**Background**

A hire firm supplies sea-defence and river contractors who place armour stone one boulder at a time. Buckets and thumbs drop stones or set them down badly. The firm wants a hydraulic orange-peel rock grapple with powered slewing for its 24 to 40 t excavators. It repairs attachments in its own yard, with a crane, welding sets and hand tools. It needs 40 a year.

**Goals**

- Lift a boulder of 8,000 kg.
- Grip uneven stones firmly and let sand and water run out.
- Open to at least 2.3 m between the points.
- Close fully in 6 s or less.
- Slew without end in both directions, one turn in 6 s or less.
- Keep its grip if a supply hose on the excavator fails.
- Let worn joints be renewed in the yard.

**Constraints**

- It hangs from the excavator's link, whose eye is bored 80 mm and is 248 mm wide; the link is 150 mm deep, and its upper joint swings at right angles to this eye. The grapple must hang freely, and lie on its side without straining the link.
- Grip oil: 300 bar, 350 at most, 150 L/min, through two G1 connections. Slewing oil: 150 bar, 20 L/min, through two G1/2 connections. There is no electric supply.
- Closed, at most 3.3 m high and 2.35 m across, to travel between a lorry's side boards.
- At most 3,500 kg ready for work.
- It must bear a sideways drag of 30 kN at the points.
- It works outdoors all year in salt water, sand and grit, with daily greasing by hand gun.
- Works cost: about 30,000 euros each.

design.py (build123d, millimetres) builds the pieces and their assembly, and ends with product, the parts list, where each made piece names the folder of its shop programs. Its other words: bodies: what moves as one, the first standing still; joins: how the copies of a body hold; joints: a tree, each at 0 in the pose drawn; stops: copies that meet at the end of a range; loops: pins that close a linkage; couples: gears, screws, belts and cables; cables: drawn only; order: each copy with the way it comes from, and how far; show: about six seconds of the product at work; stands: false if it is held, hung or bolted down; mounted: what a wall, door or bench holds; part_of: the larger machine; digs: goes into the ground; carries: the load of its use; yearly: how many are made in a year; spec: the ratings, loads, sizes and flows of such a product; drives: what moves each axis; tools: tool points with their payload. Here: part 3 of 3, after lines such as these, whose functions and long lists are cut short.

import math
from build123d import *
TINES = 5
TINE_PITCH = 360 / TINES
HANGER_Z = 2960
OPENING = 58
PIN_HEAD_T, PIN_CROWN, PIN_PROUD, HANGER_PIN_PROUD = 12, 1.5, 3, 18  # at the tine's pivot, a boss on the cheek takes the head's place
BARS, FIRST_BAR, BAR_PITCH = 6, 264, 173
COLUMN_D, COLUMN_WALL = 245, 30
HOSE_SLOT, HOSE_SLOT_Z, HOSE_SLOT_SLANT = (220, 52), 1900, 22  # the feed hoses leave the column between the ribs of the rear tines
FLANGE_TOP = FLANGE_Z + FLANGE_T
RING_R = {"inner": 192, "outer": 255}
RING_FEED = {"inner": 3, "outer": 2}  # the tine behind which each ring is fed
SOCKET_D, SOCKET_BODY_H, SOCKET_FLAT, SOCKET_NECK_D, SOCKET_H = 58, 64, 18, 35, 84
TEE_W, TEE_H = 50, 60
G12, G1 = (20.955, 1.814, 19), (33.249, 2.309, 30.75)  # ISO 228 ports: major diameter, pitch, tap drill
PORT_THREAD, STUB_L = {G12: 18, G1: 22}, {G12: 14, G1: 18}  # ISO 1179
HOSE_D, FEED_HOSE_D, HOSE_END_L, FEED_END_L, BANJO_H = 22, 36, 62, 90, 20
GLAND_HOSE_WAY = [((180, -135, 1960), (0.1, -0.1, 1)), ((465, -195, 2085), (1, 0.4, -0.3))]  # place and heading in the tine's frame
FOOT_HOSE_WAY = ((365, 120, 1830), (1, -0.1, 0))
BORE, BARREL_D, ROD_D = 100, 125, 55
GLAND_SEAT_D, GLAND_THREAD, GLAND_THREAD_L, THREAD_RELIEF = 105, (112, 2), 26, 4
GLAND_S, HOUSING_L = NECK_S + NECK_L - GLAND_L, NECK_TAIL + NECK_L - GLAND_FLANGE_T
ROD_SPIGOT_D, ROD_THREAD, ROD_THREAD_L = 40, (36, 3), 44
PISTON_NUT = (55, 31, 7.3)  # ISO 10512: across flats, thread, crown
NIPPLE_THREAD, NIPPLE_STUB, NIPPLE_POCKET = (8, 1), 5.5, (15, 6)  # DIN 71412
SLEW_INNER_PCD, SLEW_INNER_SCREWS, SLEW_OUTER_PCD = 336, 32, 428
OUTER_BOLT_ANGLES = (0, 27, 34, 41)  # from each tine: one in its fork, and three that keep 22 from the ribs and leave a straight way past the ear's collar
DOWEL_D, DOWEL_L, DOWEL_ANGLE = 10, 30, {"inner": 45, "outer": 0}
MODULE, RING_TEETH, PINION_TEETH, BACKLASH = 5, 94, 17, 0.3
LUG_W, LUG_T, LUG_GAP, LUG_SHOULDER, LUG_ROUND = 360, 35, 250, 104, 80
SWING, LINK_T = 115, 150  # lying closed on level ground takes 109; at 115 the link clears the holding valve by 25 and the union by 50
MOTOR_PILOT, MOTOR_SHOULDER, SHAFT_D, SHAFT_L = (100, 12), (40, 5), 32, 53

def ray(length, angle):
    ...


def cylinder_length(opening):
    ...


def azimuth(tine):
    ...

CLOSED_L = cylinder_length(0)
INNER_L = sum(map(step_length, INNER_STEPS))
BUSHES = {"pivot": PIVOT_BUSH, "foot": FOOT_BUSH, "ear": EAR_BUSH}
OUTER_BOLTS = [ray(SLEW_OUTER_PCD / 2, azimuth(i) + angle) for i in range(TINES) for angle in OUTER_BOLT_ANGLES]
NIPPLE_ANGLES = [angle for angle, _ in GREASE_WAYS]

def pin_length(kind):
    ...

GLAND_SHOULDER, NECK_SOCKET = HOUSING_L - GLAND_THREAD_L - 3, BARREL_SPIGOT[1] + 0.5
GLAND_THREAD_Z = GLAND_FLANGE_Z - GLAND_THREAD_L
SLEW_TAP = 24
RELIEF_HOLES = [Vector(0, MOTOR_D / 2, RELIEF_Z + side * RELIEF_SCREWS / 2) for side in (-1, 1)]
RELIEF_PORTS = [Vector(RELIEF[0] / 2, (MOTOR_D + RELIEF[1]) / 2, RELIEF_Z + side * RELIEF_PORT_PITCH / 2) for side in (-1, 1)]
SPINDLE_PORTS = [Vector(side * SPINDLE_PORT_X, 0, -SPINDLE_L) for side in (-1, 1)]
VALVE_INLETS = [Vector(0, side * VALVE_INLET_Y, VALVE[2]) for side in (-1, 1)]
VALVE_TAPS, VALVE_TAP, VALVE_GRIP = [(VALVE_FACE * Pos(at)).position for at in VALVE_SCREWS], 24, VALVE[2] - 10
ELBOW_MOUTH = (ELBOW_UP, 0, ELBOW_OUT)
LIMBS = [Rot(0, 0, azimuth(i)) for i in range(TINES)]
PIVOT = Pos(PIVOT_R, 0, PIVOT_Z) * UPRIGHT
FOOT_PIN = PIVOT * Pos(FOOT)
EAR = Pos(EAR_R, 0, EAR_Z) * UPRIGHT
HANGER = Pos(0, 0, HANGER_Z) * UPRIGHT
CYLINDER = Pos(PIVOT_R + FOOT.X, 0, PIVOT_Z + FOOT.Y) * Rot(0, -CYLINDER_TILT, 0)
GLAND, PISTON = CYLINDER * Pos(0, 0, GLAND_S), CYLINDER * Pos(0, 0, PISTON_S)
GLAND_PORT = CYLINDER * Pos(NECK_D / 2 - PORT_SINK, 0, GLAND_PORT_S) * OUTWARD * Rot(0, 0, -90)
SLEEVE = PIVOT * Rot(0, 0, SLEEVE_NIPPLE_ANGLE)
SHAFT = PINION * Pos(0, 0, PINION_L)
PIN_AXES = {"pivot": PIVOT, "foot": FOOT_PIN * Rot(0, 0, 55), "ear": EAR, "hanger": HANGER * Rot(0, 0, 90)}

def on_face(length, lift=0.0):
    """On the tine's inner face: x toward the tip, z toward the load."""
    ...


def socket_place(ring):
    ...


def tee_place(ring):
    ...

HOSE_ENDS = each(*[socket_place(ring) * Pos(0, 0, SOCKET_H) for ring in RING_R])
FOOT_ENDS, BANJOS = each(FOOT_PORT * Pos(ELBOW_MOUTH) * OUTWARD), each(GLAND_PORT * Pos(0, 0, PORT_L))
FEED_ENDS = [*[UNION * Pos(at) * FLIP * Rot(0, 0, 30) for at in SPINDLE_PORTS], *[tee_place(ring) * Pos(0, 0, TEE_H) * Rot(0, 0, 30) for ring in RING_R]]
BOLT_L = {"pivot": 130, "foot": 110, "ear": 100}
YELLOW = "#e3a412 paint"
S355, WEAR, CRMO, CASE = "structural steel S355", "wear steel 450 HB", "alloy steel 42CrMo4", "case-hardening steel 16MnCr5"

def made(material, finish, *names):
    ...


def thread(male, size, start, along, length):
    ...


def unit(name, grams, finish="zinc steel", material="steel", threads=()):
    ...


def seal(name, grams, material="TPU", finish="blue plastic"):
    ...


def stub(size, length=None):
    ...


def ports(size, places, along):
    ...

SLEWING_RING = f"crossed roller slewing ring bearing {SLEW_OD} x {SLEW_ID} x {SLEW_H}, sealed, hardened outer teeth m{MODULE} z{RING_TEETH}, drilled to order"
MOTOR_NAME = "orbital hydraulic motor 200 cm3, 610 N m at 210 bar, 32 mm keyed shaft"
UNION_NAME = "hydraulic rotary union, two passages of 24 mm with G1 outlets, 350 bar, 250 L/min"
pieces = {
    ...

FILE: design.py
    **made(WEAR, YELLOW, "Side plate", "Inner plate", "Back plate", "Grip bar", "Tip rib"),
    **made(CRMO, YELLOW, "Tip", "Pivot pin", "Foot pin", "Ear pin", "Hanger pin", "Ring sleeve"),
    **made(CASE, "steel", "Pivot bush", "Foot bush", "Ear bush", "Hanger bush", "Pinion"),
    **made("spring steel", "blackened steel", "Pivot shim", "Foot shim", "Ear shim"),
    **made(S355, "steel", "End washer"),
    **made(CRMO, "steel", "Stop tube"),
    **made("steel C45", "steel", "Piston"),
    **made(CRMO, "chrome", "Rod"),
    **made("ductile iron", YELLOW, "Gland"),
    "Slewing inner ring": unit(SLEWING_RING, 13700, "steel"),
    "Slewing outer ring": unit(SLEWING_RING, 18100, "steel", threads=[thread(False, (12, 1.75), at, (0, 0, 1), SLEW_TAP) for at in OUTER_BOLTS]),
    "Slew motor": unit(MOTOR_NAME, 11500, YELLOW, "cast iron", [thread(False, (8, 1.25), at, (0, -1, 0), 18) for at in RELIEF_HOLES]),
    "Motor shaft": unit(MOTOR_NAME, 1200, "steel", threads=[thread(False, (8, 1.25), (0, 0, -SHAFT_L), (0, 0, 1), 20)]),
    "Relief block": unit("flanged cross-port relief valve block G1/2, set to 150 bar", 1600, YELLOW, threads=ports(G12, RELIEF_PORTS, (-1, 0, 0))),
    "Union housing": unit(UNION_NAME, 10400, YELLOW, threads=[thread(False, (10, 1.5), at, (1, 0, 0), VALVE_TAP) for at in VALVE_TAPS]),
    "Union spindle": unit(UNION_NAME, 8600, "steel", threads=ports(G1, SPINDLE_PORTS, (0, 0, 1))),
    "Holding valve": unit("flanged double pilot-operated load-holding valve G1 with its O-rings, relief at 350 bar, 250 L/min", 7200,
                          threads=ports(G1, VALVE_INLETS, (0, 0, -1))),
    "Slew inlet": unit("hydraulic adaptor G1/2 with ED seal", 90, threads=stub(G12)),

    "Grip inlet": unit("hydraulic adaptor G1 with ED seal", 260, threads=stub(G1)),
    "Hose end": unit("crimped hose end G1/2, male swivel with ED seal", 180, threads=stub(G12)),
    "Feed hose end": unit("crimped hose end G1, male swivel with ED seal", 560, threads=stub(G1)),
    "Foot elbow": unit("forged weld-on port elbow 90 degrees, G1/2, 400 bar", 620, YELLOW, S355, ports(G12, [ELBOW_MOUTH], (-1, 0, 0))),
    "Banjo": unit("crimped banjo hose end G1/2 with its hollow bolt and bonded seals", 380, threads=stub(G12)),
    "Grease nipple": unit("grease nipple DIN 71412 A M8 x 1", 5, YELLOW, threads=stub(NIPPLE_THREAD, NIPPLE_STUB)),
    "Piston nut": unit("locknut ISO 10512 M36 x 3, class 10", 420, threads=[thread(False, ROD_THREAD, (0, 0, 0), (0, 0, 1), sum(PISTON_NUT[1:]))]),
    "Key": unit("parallel key DIN 6885 A 10 x 8 x 45", 27, "steel"),
    "Rod guide ring": {**seal("split guide ring 55 x 58 x 25", 9, "phenolic laminate", "brown plastic"), "flexible": True},
    "Wear ring": {**seal("split guide ring 100 x 97 x 15", 9, "PA6-GF30", "black plastic"), "flexible": True},
    "Buffer seal": seal("buffer seal 55 x 70.5 x 6.3", 11),
    "Rod seal": seal("rod U-seal 55 x 65 x 9 with back-up", 9),
    "Rod wiper": seal("metal-cased rod wiper seal 55 x 69 x 8", 25, "rubber NBR", "black rubber"),
    "Piston seal": seal("capped piston seal 100 x 84.5 x 6.3", 20, "rubber NBR", "black rubber"),
    "Back-up ring": {**seal("split back-up ring 99.6 x 105 x 1.4", 2, "PTFE", "white plastic"), "flexible": True},
    "Piston back-up ring": {**seal("split back-up ring 40 x 44.6 x 1.4", 1, "PTFE", "white plastic"), "flexible": True},
    "Pivot wiper": seal("metal-cased pin wiper seal 80 x 95 x 8", 40, "rubber NBR", "black rubber"),
    "Foot wiper": seal("metal-cased pin wiper seal 60 x 72 x 5", 16, "rubber NBR", "black rubber"),
    "Ear wiper": seal("metal-cased pin wiper seal 50 x 62 x 5", 13, "rubber NBR", "black rubber"),
    "Gland O-ring": {"bought": "ORING 99x3.5", "material": "rubber NBR"},
    "Piston O-ring": {"bought": "ORING 39x3", "material": "rubber NBR"},
    "Union O-ring": {"bought": "ORING 109x3", "material": "rubber NBR"},
    "Dowel": {"bought": f"ISO2338 {DOWEL_D}x{DOWEL_L}"},
    # All screws are class 10.9, and the washers are hardened to 300 HV.
    "Inner ring screw": {"bought": "ISO4017 M12x75"},
    "Ring washer": {"bought": "ISO7089 M12"},
    "Outer ring bolt": {"bought": "ISO4017 M12x80", "finish": YELLOW},
    "Blanking bolt": {"bought": "ISO4017 M16x40", "finish": YELLOW},
    "Pinion screw": {"bought": "ISO4762 M8x20"},
    "Motor screw": {"bought": "ISO4762 M12x35"},
    "Relief screw": {"bought": "ISO4762 M8x45"},
    "Union screw": {"bought": "ISO4762 M12x35"},
    "Valve screw": {"bought": "ISO4762 M10x80"},
    **{f"{kind.title()} bolt": {"bought": f"ISO4017 M12x{length}", "finish": YELLOW} for kind, length in BOLT_L.items()},
    "Locknut": {"bought": "ISO7040 M12", "finish": YELLOW},
}
pieces["Gland"]["threads"] = [thread(True, GLAND_THREAD, (0, 0, GLAND_THREAD_Z), (0, 0, 1), GLAND_THREAD_L - THREAD_RELIEF)]
pieces["Gland housing"]["threads"] = [thread(False, GLAND_THREAD, (0, 0, HOUSING_L), (0, 0, -1), HOUSING_L - GLAND_SHOULDER - THREAD_RELIEF)]


def names(piece, numbers):
    return [f"{piece}-{n}" for n in numbers]


def of(piece, tine, count=1):
    """The copies of a piece that belong to one tine."""
    return names(piece, range(tine * count + 1, (tine + 1) * count + 1))


def every(piece, count):
    return names(piece, range(1, count + 1))


def point(place, *offset):
    return list((place * Pos(*(offset or (0, 0, 0)))).position)


def way(place, *direction):
    return list((Location((0, 0, 0), place.orientation) * Pos(*direction)).position)


def put(copies_, direction=None, travel=None):
    return {"put": copies_} if direction is None else {"put": copies_, "from": list(direction), "travel": travel}


def led_in(copy, frame, *moves):
    """A piece that leaves its place by several straight moves, given in that frame."""
    return {"put": [copy], "path": [way(frame, *move) for move in moves]}


def stretched(copies_):  # outer seals are stretched over their piece, inner ones folded into it
    return {"put": copies_, "in_place": "opened"}


def joined(kind, first, others):
    return [[first, other, kind] for other in others]


Z, MINUS_Z = (0, 0, 1), (0, 0, -1)
HANGER_COLLAR, HANGER_BOLT, HANGER_NUT = f"Foot collar-{TINES + 1}", f"Foot bolt-{TINES + 1}", f"Locknut-{3 * TINES + 1}"
HEAD_NIPPLE_COPIES = names("Grease nipple", range(3 * TINES + 1, 3 * TINES + len(NIPPLE_ANGLES) + 1))
HANGER_WIPERS = names("Foot wiper", (2 * TINES + 1, 2 * TINES + 2))
bodies = {
    "link": ["Hanger bush-1", *HANGER_WIPERS],
    "head": ["Head plate-1", "Drum-1", "Drum floor-1", "Motor guard-1", *every("Lug", 2), *every("Gusset", 4), *every("Swing stop", 4), "Hanger pin-1",
             HANGER_COLLAR, HANGER_BOLT, HANGER_NUT, "Slewing inner ring-1", *every("Inner ring screw", SLEW_INNER_SCREWS),
             *every("Ring washer", SLEW_INNER_SCREWS), "Dowel-1", "Dowel-2", *every("Bolt spacer", 2), *every("Blanking bolt", 2),
             "Slew motor-1", *every("Motor screw", 4), "Relief block-1", *every("Relief screw", 2), *every("Slew inlet", 2),
             "Union housing-1", "Union O-ring-1", *every("Union screw", 4), "Holding valve-1", *every("Valve screw", 4), *every("Grip inlet", 2),
             *HEAD_NIPPLE_COPIES],
    "pinion": ["Motor shaft-1", "Key-1", "Pinion-1", "End washer-1", "Pinion screw-1"],
    "frame": ["Flange-1", "Column-1", "Deck-1", "Bottom plate-1", "Strike plate-1", *every("Hub web", TINES), "Slewing outer ring-1",
              *every("Outer ring bolt", len(OUTER_BOLTS)), *every("Ring sleeve", len(OUTER_BOLTS)), "Dowel-3", "Dowel-4", "Union spindle-1", *every("Tee", 2),
              *every("Inner pipe", TINES - 1), *every("Outer pipe", TINES - 1), *every("Inner stub", 2), *every("Outer stub", 2),
              *every("Feed hose end", len(FEED_ENDS))],
}
# Welds are MAG fillets with legs of 0.7 to 1 times the thinner plate; the legs are 18 under the flange, 15 on lugs and gussets,
# and 10 round the swing stops, which press on the head plate and pass 91 kN each sideways at about 50 MPa. The welds in drawn grooves are:
# - collars and bosses: flush, with no fillet; a boss passes its quarter of the cheek's load at 42 MPa;
# - the tine's sleeve: through each side plate from both faces, ground flush outside, then to each doubler; 634 kN give 38 MPa in the grooves;
# - the heel bar's rear edge: filled, and backed by a fillet of the bar's height; the 499 kN on the stop give 57 MPa;
# - the 164 kN of an opening cylinder give 42 MPa in the cap's weld, 45 in the foot eye's and 77 in the rod's, which is tempered after welding;
# - the tip's bevel is filled to the tip's outline: the hardest bite, 25 kN m, gives 110 MPa there, and 175 in the wear plates behind it;
# - each pipe ring is TIG-welded through the wall on the bench, tapped, flushed and tested at 525 bar before it is lowered over the column.
# Beads are not drawn, so the grooves stand open, and pieces are welded to more neighbours than are listed
# The glands, and all screws that have no locknut, are set with thread locker, which is no join here
joins = [
    *joined("weld", "Head plate-1", ["Drum-1", *every("Lug", 2), *every("Gusset", 4), *every("Swing stop", 4)]),
    *joined("weld", "Drum-1", ["Drum floor-1", "Motor guard-1"]),
    *joined("weld", "Lug-1", ["Gusset-1", "Gusset-2", "Swing stop-1", "Swing stop-3"]),
    *joined("weld", "Lug-2", ["Gusset-3", "Gusset-4", "Swing stop-2", "Swing stop-4", HANGER_COLLAR]), *joined("press", "Hanger bush-1", HANGER_WIPERS),
    *joined("press", "Head plate-1", ["Dowel-1", "Dowel-2"]), *joined("press", "Flange-1", ["Dowel-3", "Dowel-4"]),
    *joined("weld", "Column-1", ["Bottom plate-1", "Deck-1", "Flange-1"]), ["Strike plate-1", "Bottom plate-1", "weld"],
]
joints = [
    # It hangs plumb by its weight; the carrier's link, of which only the bush is drawn, meets the swing stops and adds the cross axis
    {"name": "swing", "type": "hinge", "on": "link", "moves": "head", "at": point(HANGER), "axis": [0, 1, 0], "range": [-SWING, SWING], "holds_by": "load"},
    {"name": "slew", "type": "hinge", "on": "head", "moves": "frame", "at": [0, 0, FLANGE_TOP], "axis": [0, 0, 1]},
    {"name": "pinion", "type": "hinge", "on": "head", "moves": "pinion", "at": point(SHAFT), "axis": [0, 0, 1]},
]
loops, stops, hoses = [], [], []
# Slewing: 200 cm3 gives 435 N m at the 150 bar of the relief block, and 95 rpm on 20 L/min; the ring gears this 94 : 17.
# "brake" is oil shut in by the relief block or the holding valve; there is no friction brake
drives = [{"joint": "slew", "by": ["Slew motor-1", "Motor shaft-1"], "rated": 2200, "peak": 2300, "speed": 90, "brake": True}]
WORKING_BAR, PEAK_BAR, LITRES_A_MINUTE, RATED_KG = 300, 350, 150, 8000
GRIP_TORQUE = 42e6  # N mm that pins and seals leave of the open tine's 47 kN m: 32 kN at the tip
PISTON_AREA = math.pi * BORE ** 2 / 4
TRAVEL = CLOSED_L - cylinder_length(OPENING)
hub_steps, rib_steps, hose_steps, limb_steps, pin_steps = [], [], [], [], []


def thrust(bar):
    """N of one cylinder as it closes its tine (it pulls 0.7 of this); 300 bar give 73 kN m when closed, and two thirds of that when open."""
    return math.floor(PISTON_AREA * bar / 1e4) * 1000


for i, limb in enumerate(LIMBS):
    n = i + 1
    tine, barrel, rod = f"tine {n}", f"barrel {n}", f"rod {n}"
    one, two = (lambda piece: f"{piece}-{n}"), (lambda piece: of(piece, i, 2))
    sides, cheeks, ribs, bars = two("Side plate"), two("Cheek"), two("Rib"), of("Grip bar", i, BARS)
    doublers, nipples, nuts = [one("Mirrored doubler"), one("Doubler")], of("Grease nipple", i, 3), dict(zip(BUSHES, of("Locknut", i, 3)))
    webs = [one("Root plate"), one("Upper diaphragm"), one("Lower diaphragm")]
    bodies["frame"] += [*cheeks, *ribs, *two("Guard plate"), *two("Guard arm"), *two("Guard tab"), one("Stop block"), one("Hub bar"), *two("Socket"),
                        *two("Hose end"), nuts["pivot"], nuts["ear"], *two("Pivot shim"), *two("Ear shim"), one("Pivot boss"),
                        *[one(f"{kind} {part}") for kind in ("Pivot", "Ear") for part in ("pin", "collar", "bolt")]]
    bodies[tine] = [*sides, *webs, *bars, *doublers, *two("Clevis plate"), *two("Pivot bush"), *two("Pivot wiper"), *two("Foot shim"),
                    nipples[0], nuts["foot"], *map(one, ("Inner plate", "Back plate", "Sleeve", "Heel bar", "Tip rib", "Tip", "Foot pin", "Foot collar", "Foot bolt"))]
    gland_seals = [one(s) for s in ("Rod guide ring", "Buffer seal", "Rod seal", "Gland O-ring", "Back-up ring")]
    piston_seals = [one("Piston seal"), one("Piston O-ring"), *two("Piston back-up ring"), *two("Wear ring")]
    foot_hose_end = f"Hose end-{len(HOSE_ENDS) + n}"
    bodies[barrel] = [*two("Foot bush"), *two("Foot wiper"), nipples[1], *gland_seals, foot_hose_end,
                      *map(one, ("Foot eye", "Cap", "Barrel", "Gland housing", "Port", "Foot elbow", "Banjo", "Gland", "Rod wiper"))]
    bodies[rod] = [*two("Ear bush"), *two("Ear wiper"), nipples[2], *piston_seals, *map(one, ("Rod", "Rod eye", "Stop tube", "Piston", "Piston nut"))]

    joins += [*joined("weld", "Bottom plate-1", [*cheeks, one("Stop block"), one("Hub bar")]), *joined("weld", "Deck-1", [*cheeks, *two("Socket")]),
              *joined("weld", "Column-1", ribs), *joined("weld", "Flange-1", ribs),
              *joined("weld", one("Hub web"), ["Column-1", "Bottom plate-1", "Deck-1", cheeks[0], of("Cheek", n % TINES, 2)[1]]),
              [cheeks[0], one("Pivot boss"), "weld"], [cheeks[1], one("Pivot collar"), "weld"],
              [ribs[1], one("Ear collar"), "weld"], [sides[1], one("Foot collar"), "weld"],
              *joined("weld", sides[0], webs), *joined("weld", one("Inner plate"), [*bars, one("Heel bar"), one("Tip rib"), one("Tip")]),
              *joined("weld", one("Tip"), [one("Tip rib"), one("Back plate")]),
              *joined("weld", one("Cap"), [one("Foot eye"), one("Barrel")]), *joined("weld", one("Gland housing"), [one("Barrel"), one("Port")]),
              [one("Barrel"), one("Foot elbow"), "weld"], [one("Rod"), one("Rod eye"), "weld"], [one("Gland"), one("Rod wiper"), "press"]]
    for k in range(2):
        joins += [[cheeks[k], two("Guard plate")[k], "weld"], *joined("weld", two("Guard arm")[k], [ribs[k], two("Guard tab")[k]]),
                  *joined("weld", sides[k], [one("Inner plate"), one("Back plate"), one("Sleeve"), one("Tip"), doublers[k], two("Clevis plate")[k]]),
                  [one("Back plate"), two("Clevis plate")[k], "weld"], [doublers[k], one("Sleeve"), "weld"]]
    seats = {"Pivot": one("Sleeve"), "Foot": one("Foot eye"), "Ear": one("Rod eye")}
    for kind, seat in seats.items():
        joins += joined("press", seat, two(f"{kind} bush") + two(f"{kind} wiper"))

    out, across, up_rod = way(limb, 1, 0, 0), way(limb, 0, 1, 0), way(limb * CYLINDER, 0, 0, 1)
    back, inward, down_rod = [-v for v in across], [-v for v in out], [-v for v in up_rod]
    flanks = [across, back]
    joints += [{"name": tine, "type": "hinge", "on": "frame", "moves": tine, "at": point(limb * PIVOT), "axis": back, "range": [0, OPENING]},
               {"name": f"ear {n}", "type": "hinge", "on": "frame", "moves": rod, "at": point(limb * EAR), "axis": back},
               {"name": f"cylinder {n}", "type": "slide", "on": rod, "moves": barrel, "at": point(limb * GLAND), "axis": down_rod, "range": [-TRAVEL, 0]}]
    loops.append({"between": [barrel, tine], "at": point(limb * FOOT_PIN), "axis": back})
    # Open, both side plates and their doublers meet the deck, not only the one named
    stops += [{"joint": tine, "at": 0, "between": [one("Heel bar"), one("Stop block")]}, {"joint": tine, "at": OPENING, "between": [sides[0], "Deck-1"]}]
    drives.append({"joint": f"cylinder {n}", "by": [one("Barrel"), one("Rod")], "rated": thrust(WORKING_BAR), "peak": thrust(PEAK_BAR),
                   "speed": math.floor(LITRES_A_MINUTE * 1e6 / 60 / TINES / PISTON_AREA), "brake": True})

    def bushed(kind):
        return [put([copy], side, 90) for part in ("bush", "wiper") for copy, side in zip(two(f"{kind} {part}"), flanks)]

    def pinned(kind):
        axis = limb * PIN_AXES[kind.lower()]
        nut = nuts[kind.lower()]
        shims_from = {"Pivot": way(limb * PIVOT, *ray(1, -15)), "Foot": way(limb * CYLINDER, 1, 0, 0), "Ear": out}[kind]
        nut_step = {"Pivot": led_in(nut, limb, (-32, 0, 0), (0, -55, 0), ray(800, -TINE_PITCH / 2)),
                    "Foot": led_in(nut, axis, (-22, 0, 0), (0, 0, 60), ray(500, -20)),
                    "Ear": led_in(nut, limb, (-22, 0, 0), (0, 0, -250), ray(800, -TINE_PITCH / 2))}[kind]
        return [put(two(f"{kind} shim"), shims_from, 700), put([one(f"{kind} pin")], across, pin_length(kind.lower()) + 2 + PIN_HEAD_T * (kind == "Pivot")),
                put([one(f"{kind} bolt")], way(axis, 1, 0, 0), 135), nut_step]

    hub_steps += [put([cheeks[0]], out, 400), put([cheeks[1]], out, 400)]
    rib_steps += [put([ribs[0]], out, 300), put([ribs[1]], out, 300), put([one("Ear collar")], out, 200), put(two("Guard arm"), out, 200),
                  put(two("Guard tab"), out, 200), put([one("Pivot boss")], across, 60), put([one("Pivot collar")], back, 60),
                  put(two("Guard plate"), out, 200), put([one("Stop block")], out, 100), put([one("Hub bar")], MINUS_Z, 100)]
    hose_steps += [led_in(end, limb, (0, 0, 20), ray(600, TINE_PITCH / 2)) for end in two("Hose end")]
    facing = lambda length: way(limb * on_face(length), 0, 0, 1)
    limb_steps += [
        {"group": tine, "steps": [
            put([sides[0]]), put([one("Sleeve")], back, 250), put([one("Back plate")], back, 200), *[put([web], back, 200) for web in webs],
            put([two("Clevis plate")[0]], back, 200), put([two("Clevis plate")[1]], back, 200), put([sides[1]], back, 100),
            put([one("Inner plate")], back, 300), *[put([copy], side, 60) for copy, side in zip(doublers, flanks)],
            put([one("Foot collar")], back, 60), put([one("Tip")], way(limb * on_face(INNER_L), 1, 0, 0), 100),
            put([one("Tip rib")], facing(INNER_L), 100), put([*bars, one("Heel bar")], back, 260), *bushed("Pivot"),
            put([nipples[0]], way(limb * SLEEVE, 1, 0, 0), 60)]},
        {"group": f"gland {n}", "steps": [put([one("Gland")]), *[stretched([s]) for s in gland_seals], put([one("Rod wiper")], up_rod, 30)]},
        {"group": f"piston {n}", "steps": [put([one("Piston")]), *[stretched([s]) for s in piston_seals]]},
        {"group": rod, "steps": [
            put([one("Rod")]), put([one("Rod eye")], up_rod, 50), *bushed("Ear"), put([nipples[2]], way(limb * CYLINDER, 1, 0, 0), 30),
            put([f"@gland {n}"], down_rod, 380), put([one("Stop tube")], down_rod, 260), put([f"@piston {n}"], down_rod, 130),
            put([one("Piston nut")], down_rod, 50)]},
        {"group": f"cylinder {n}", "steps": [
            put([one("Barrel")]), put([one("Cap")], down_rod, 30), put([one("Foot eye")], down_rod, 30), put([one("Gland housing")], up_rod, 40),
            put([one("Port")], way(limb * GLAND_PORT, 0, 0, 1), 30), put([one("Foot elbow")], across, 30), *bushed("Foot"),
            put([nipples[1]], way(limb * CYLINDER, 1, 0, 0), 30), put([f"@{rod}"], up_rod, 400)]}]
    pin_steps += [put([f"@{tine}"], out, 700), *pinned("Pivot"), put([f"@cylinder {n}"], way(limb * CYLINDER, 1, 0, 0), 400), *pinned("Ear"), *pinned("Foot"),
                  put([one("Banjo")], way(limb * GLAND_PORT, 0, 0, 1), 30), put([foot_hose_end], up_rod, 30)]

    inner_end, outer_end = HOSE_ENDS[2 * ((i - 1) % TINES)], HOSE_ENDS[2 * i + 1]
    passing = lambda body, at, heading: [body, point(limb, *at), way(limb, *Vector(heading).normalized())]
    hoses += [(HOSE_D, [["frame", point(inner_end, 0, 0, HOSE_END_L), Z], passing("frame", *GLAND_HOSE_WAY[0]), passing(barrel, *GLAND_HOSE_WAY[1]),
                        [barrel, point(BANJOS[i], HOSE_END_L, 0, BANJO_H - 2), way(BANJOS[i], -1, 0, 0)]]),
              (HOSE_D, [["frame", point(outer_end, 0, 0, HOSE_END_L), Z], passing("frame", *FOOT_HOSE_WAY),
                        [barrel, point(FOOT_ENDS[i], 0, 0, HOSE_END_L), down_rod]])]


def through_slot(limb):
    """Where a feed hose, on its way down, enters and leaves the wall of the column."""
    middle, slant = limb * Pos(COLUMN_D / 2 - COLUMN_WALL / 2, 0, HOSE_SLOT_Z), Rot(0, 180 - HOSE_SLOT_SLANT, 0)
    return [["frame", point(middle * slant, 0, 0, along), way(middle * slant, 0, 0, 1)] for along in (-HOSE_SLOT[0] / 3, HOSE_SLOT[0] / 3)]


ring_steps = []
for k, ring in enumerate(RING_R):
    pipes, stubs, tee = iter(every(f"{ring.title()} pipe", TINES - 1)), every(f"{ring.title()} stub", 2), f"Tee-{k + 1}"
    sockets = [of("Socket", i, 2)[k] for i in range(TINES)]
    chain = [sockets[-1]]
    for i in range(TINES):
        chain += [*([stubs[1], tee, stubs[0]] if i == RING_FEED[ring] else [next(pipes)]), sockets[i]]
    joins += [[a, b, "weld"] for a, b in zip(chain, chain[1:])]
    ring_steps += [{"group": f"{ring} ring", "steps": [put(chain[:1]), *[put([copy], Z, 100) for copy in chain[1:-1]]]}, put([f"@{ring} ring"], Z, 1200)]
    hose_steps.append(led_in(f"Feed hose end-{3 + k}", LIMBS[RING_FEED[ring]], (0, 0, 25), (600, 0, 0)))
    top, bottom = [point(end, 0, 0, FEED_END_L) for end in FEED_ENDS[k::2]]
    hoses.append((FEED_HOSE_D, [["frame", top, MINUS_Z], *through_slot(LIMBS[RING_FEED[ring]]), ["frame", bottom, MINUS_Z]]))

# The bolts go up in turn: one between a tine's two ribs, three between two tines.
# Each screw of the slewing ring goes in with its sleeve or washer on it
ring_bolt_steps = [{"put": of(piece, i, len(OUTER_BOLT_ANGLES))[some], "path": [[0, 0, -300], list(ray(700, azimuth(i) + angle))]}
                   for i in range(TINES) for some, angle in ((slice(1), 0), (slice(1, None), TINE_PITCH / 2)) for piece in ("Ring sleeve", "Outer ring bolt")]
order = [
    put(["Bottom plate-1"]), put(["Column-1"], Z, 100), put(every("Hub web", TINES), Z, 1500), *hub_steps, put(["Deck-1"], Z, 1200), *ring_steps,
    put(["Flange-1"], Z, 100), *rib_steps, put(["Strike plate-1"], MINUS_Z, 100), put(["Dowel-3", "Dowel-4"], Z, 40),
    {"group": "motor", "steps": [
        put(["Slew motor-1", "Motor shaft-1"]), put(["Key-1"], (0, -1, 0), 30), put(["Pinion-1"], MINUS_Z, 80), put(["End washer-1"], MINUS_Z, 30),
        put(["Pinion screw-1"], MINUS_Z, 40), put(["Relief block-1"], (0, -1, 0), 40), put(every("Relief screw", 2), (0, -1, 0), 80)]},
    {"group": "head", "steps": [
        put(["Head plate-1"]), put(every("Lug", 2), Z, 50), put(every("Gusset", 4), Z, 150), put(every("Swing stop", 4), Z, 200),
        put([HANGER_COLLAR], (0, -1, 0), 60), put(["Drum-1"], MINUS_Z, 120), put(["Drum floor-1"], MINUS_Z, 30), put(["Motor guard-1"], (0, 1, 0), 150),
        put(["Dowel-1", "Dowel-2"], MINUS_Z, 80), put(["Slewing inner ring-1", "Slewing outer ring-1"], MINUS_Z, 100),
        put(every("Ring washer", SLEW_INNER_SCREWS), MINUS_Z, 30), put(every("Inner ring screw", SLEW_INNER_SCREWS), MINUS_Z, 100),
        *[put([copy], list(ray(1, angle)), 30) for copy, angle in zip(HEAD_NIPPLE_COPIES, NIPPLE_ANGLES)]]},
    put(["@head"], Z, 250), *ring_bolt_steps,
    {"group": "union", "steps": [put(["Union housing-1", "Union spindle-1"]), stretched(["Union O-ring-1"]), put(every("Feed hose end", 2), MINUS_Z, 30)]},
    put(["@union"], Z, 560), put(every("Union screw", 4), Z, 300), *hose_steps,
    put(["Holding valve-1"], (-1, 0, 0), 200), put(every("Valve screw", 4), (-1, 0, 0), 100), put(every("Grip inlet", 2), (-1, 0, 0), 40),
    put(every("Bolt spacer", 2), Z, 40), put(every("Blanking bolt", 2), Z, 60),
    put(["@motor"], Z, 420), put(every("Motor screw", 4), Z, 200), put(every("Slew inlet", 2), (-1, 0, 0), 30),
    *limb_steps, *pin_steps,
    {"group": "hanger", "steps": [put(["Hanger bush-1"]), put(HANGER_WIPERS[:1], (0, 1, 0), 30), put(HANGER_WIPERS[1:], (0, -1, 0), 30)]},
    put(["@hanger"], Z, 150), put(["Hanger pin-1"], (0, -1, 0), pin_length("hanger") + PIN_HEAD_T + 10),
    put([HANGER_BOLT], Z, 135), put([HANGER_NUT], MINUS_Z, 30),
]


def tines_at(angle, **others):
    return {**{f"tine {n}": angle for n in range(1, TINES + 1)}, **others}


product = {
    "name": "Five-tine hydraulic orange-peel rock grapple", "yearly": 40, "pieces": pieces, "bodies": bodies, "joins": joins,
    "joints": joints, "loops": loops, "stops": stops, "drives": drives,
    "couples": [{"follows": "pinion", "drive": "slew", "ratio": -RING_TEETH / PINION_TEETH, "between": ["Pinion-1", "Slewing outer ring-1"]}],
    # There is no electric part. The carrier's oil comes to the four inlets on the head:
    # grip, 300 bar (350 at most), 150 L/min: grip inlets - holding valve, which keeps the grip - rotary union - two feed hoses - tees - pipe rings;
    #   the outer ring feeds the five foot ports (close), the inner ring the five gland ports (open);
    #   the oil runs at 4.9 m/s in the 1 inch feed hoses, and at 7.1 m/s when the opening cylinders send 215 L/min back;
    # slewing, 150 bar, 20 L/min: slew inlets - relief block (the brake) - motor. The carrier's spools and lock lever stop both.
    "cables": [{"d": d, "finish": "black rubber", "through": through} for d, through in hoses],
    # The weldments are painted before anything is fitted to them, and the hoses go in with their ends
    # The feed hoses go down the column with the union, and are drawn out through the slots on cords; their guard spirals are left out
    "order": order,
    "show": [{"move": tines_at(OPENING), "seconds": 2}, {"move": {"slew": TINE_PITCH * 2}, "seconds": 1.8}, {"move": tines_at(0), "seconds": 2.2},
             {"move": {"swing": 8, "slew": TINE_PITCH}, "seconds": 1}, {"move": {"swing": 0, "slew": 0}, "seconds": 1}],
    # The rock lies in the middle of the basket. The five tines share it, but here one bears it all
    "tools": [{"on": "Inner plate-1", "at": [0, 0, 600], "payload_kg": RATED_KG}],
    "carries": [{"on": every("Tip rib", TINES), "newtons": RATED_KG * 9.81}],
    # It hangs from the carrier's link; parked, it stands open on its five tips.
    "stands": False, "mounted": ["Hanger bush-1"], "part_of": "excavator of 24 to 40 t", "digs": every("Tip", TINES),
    "spec": {"size": [None, None, HANGER_Z + LUG_ROUND], "grams": 2700000,  # mass estimated from the sizes, without guards, hoses and oil
             "loads": [{"in": barrel, "bar": PEAK_BAR} for barrel in every("Barrel", TINES)],
             "flows": [{"of": "hydraulic oil", "bar": PEAK_BAR, "in": point(tee_place(ring), 0, 0, TEE_H - PORT_THREAD[G1] - 2), "bore": 15,
                        "out": point(socket_place(ring), 0, 0, SOCKET_H - PORT_THREAD[G12] - 2)} for ring in RING_R],
             "work": [{"drive": f"cylinder {n}", "by": "fluid", "out": f"tine {n}", "travel": OPENING, "newtons": GRIP_TORQUE, "rated": thrust(WORKING_BAR)}
                      for n in range(1, TINES + 1)]},
}
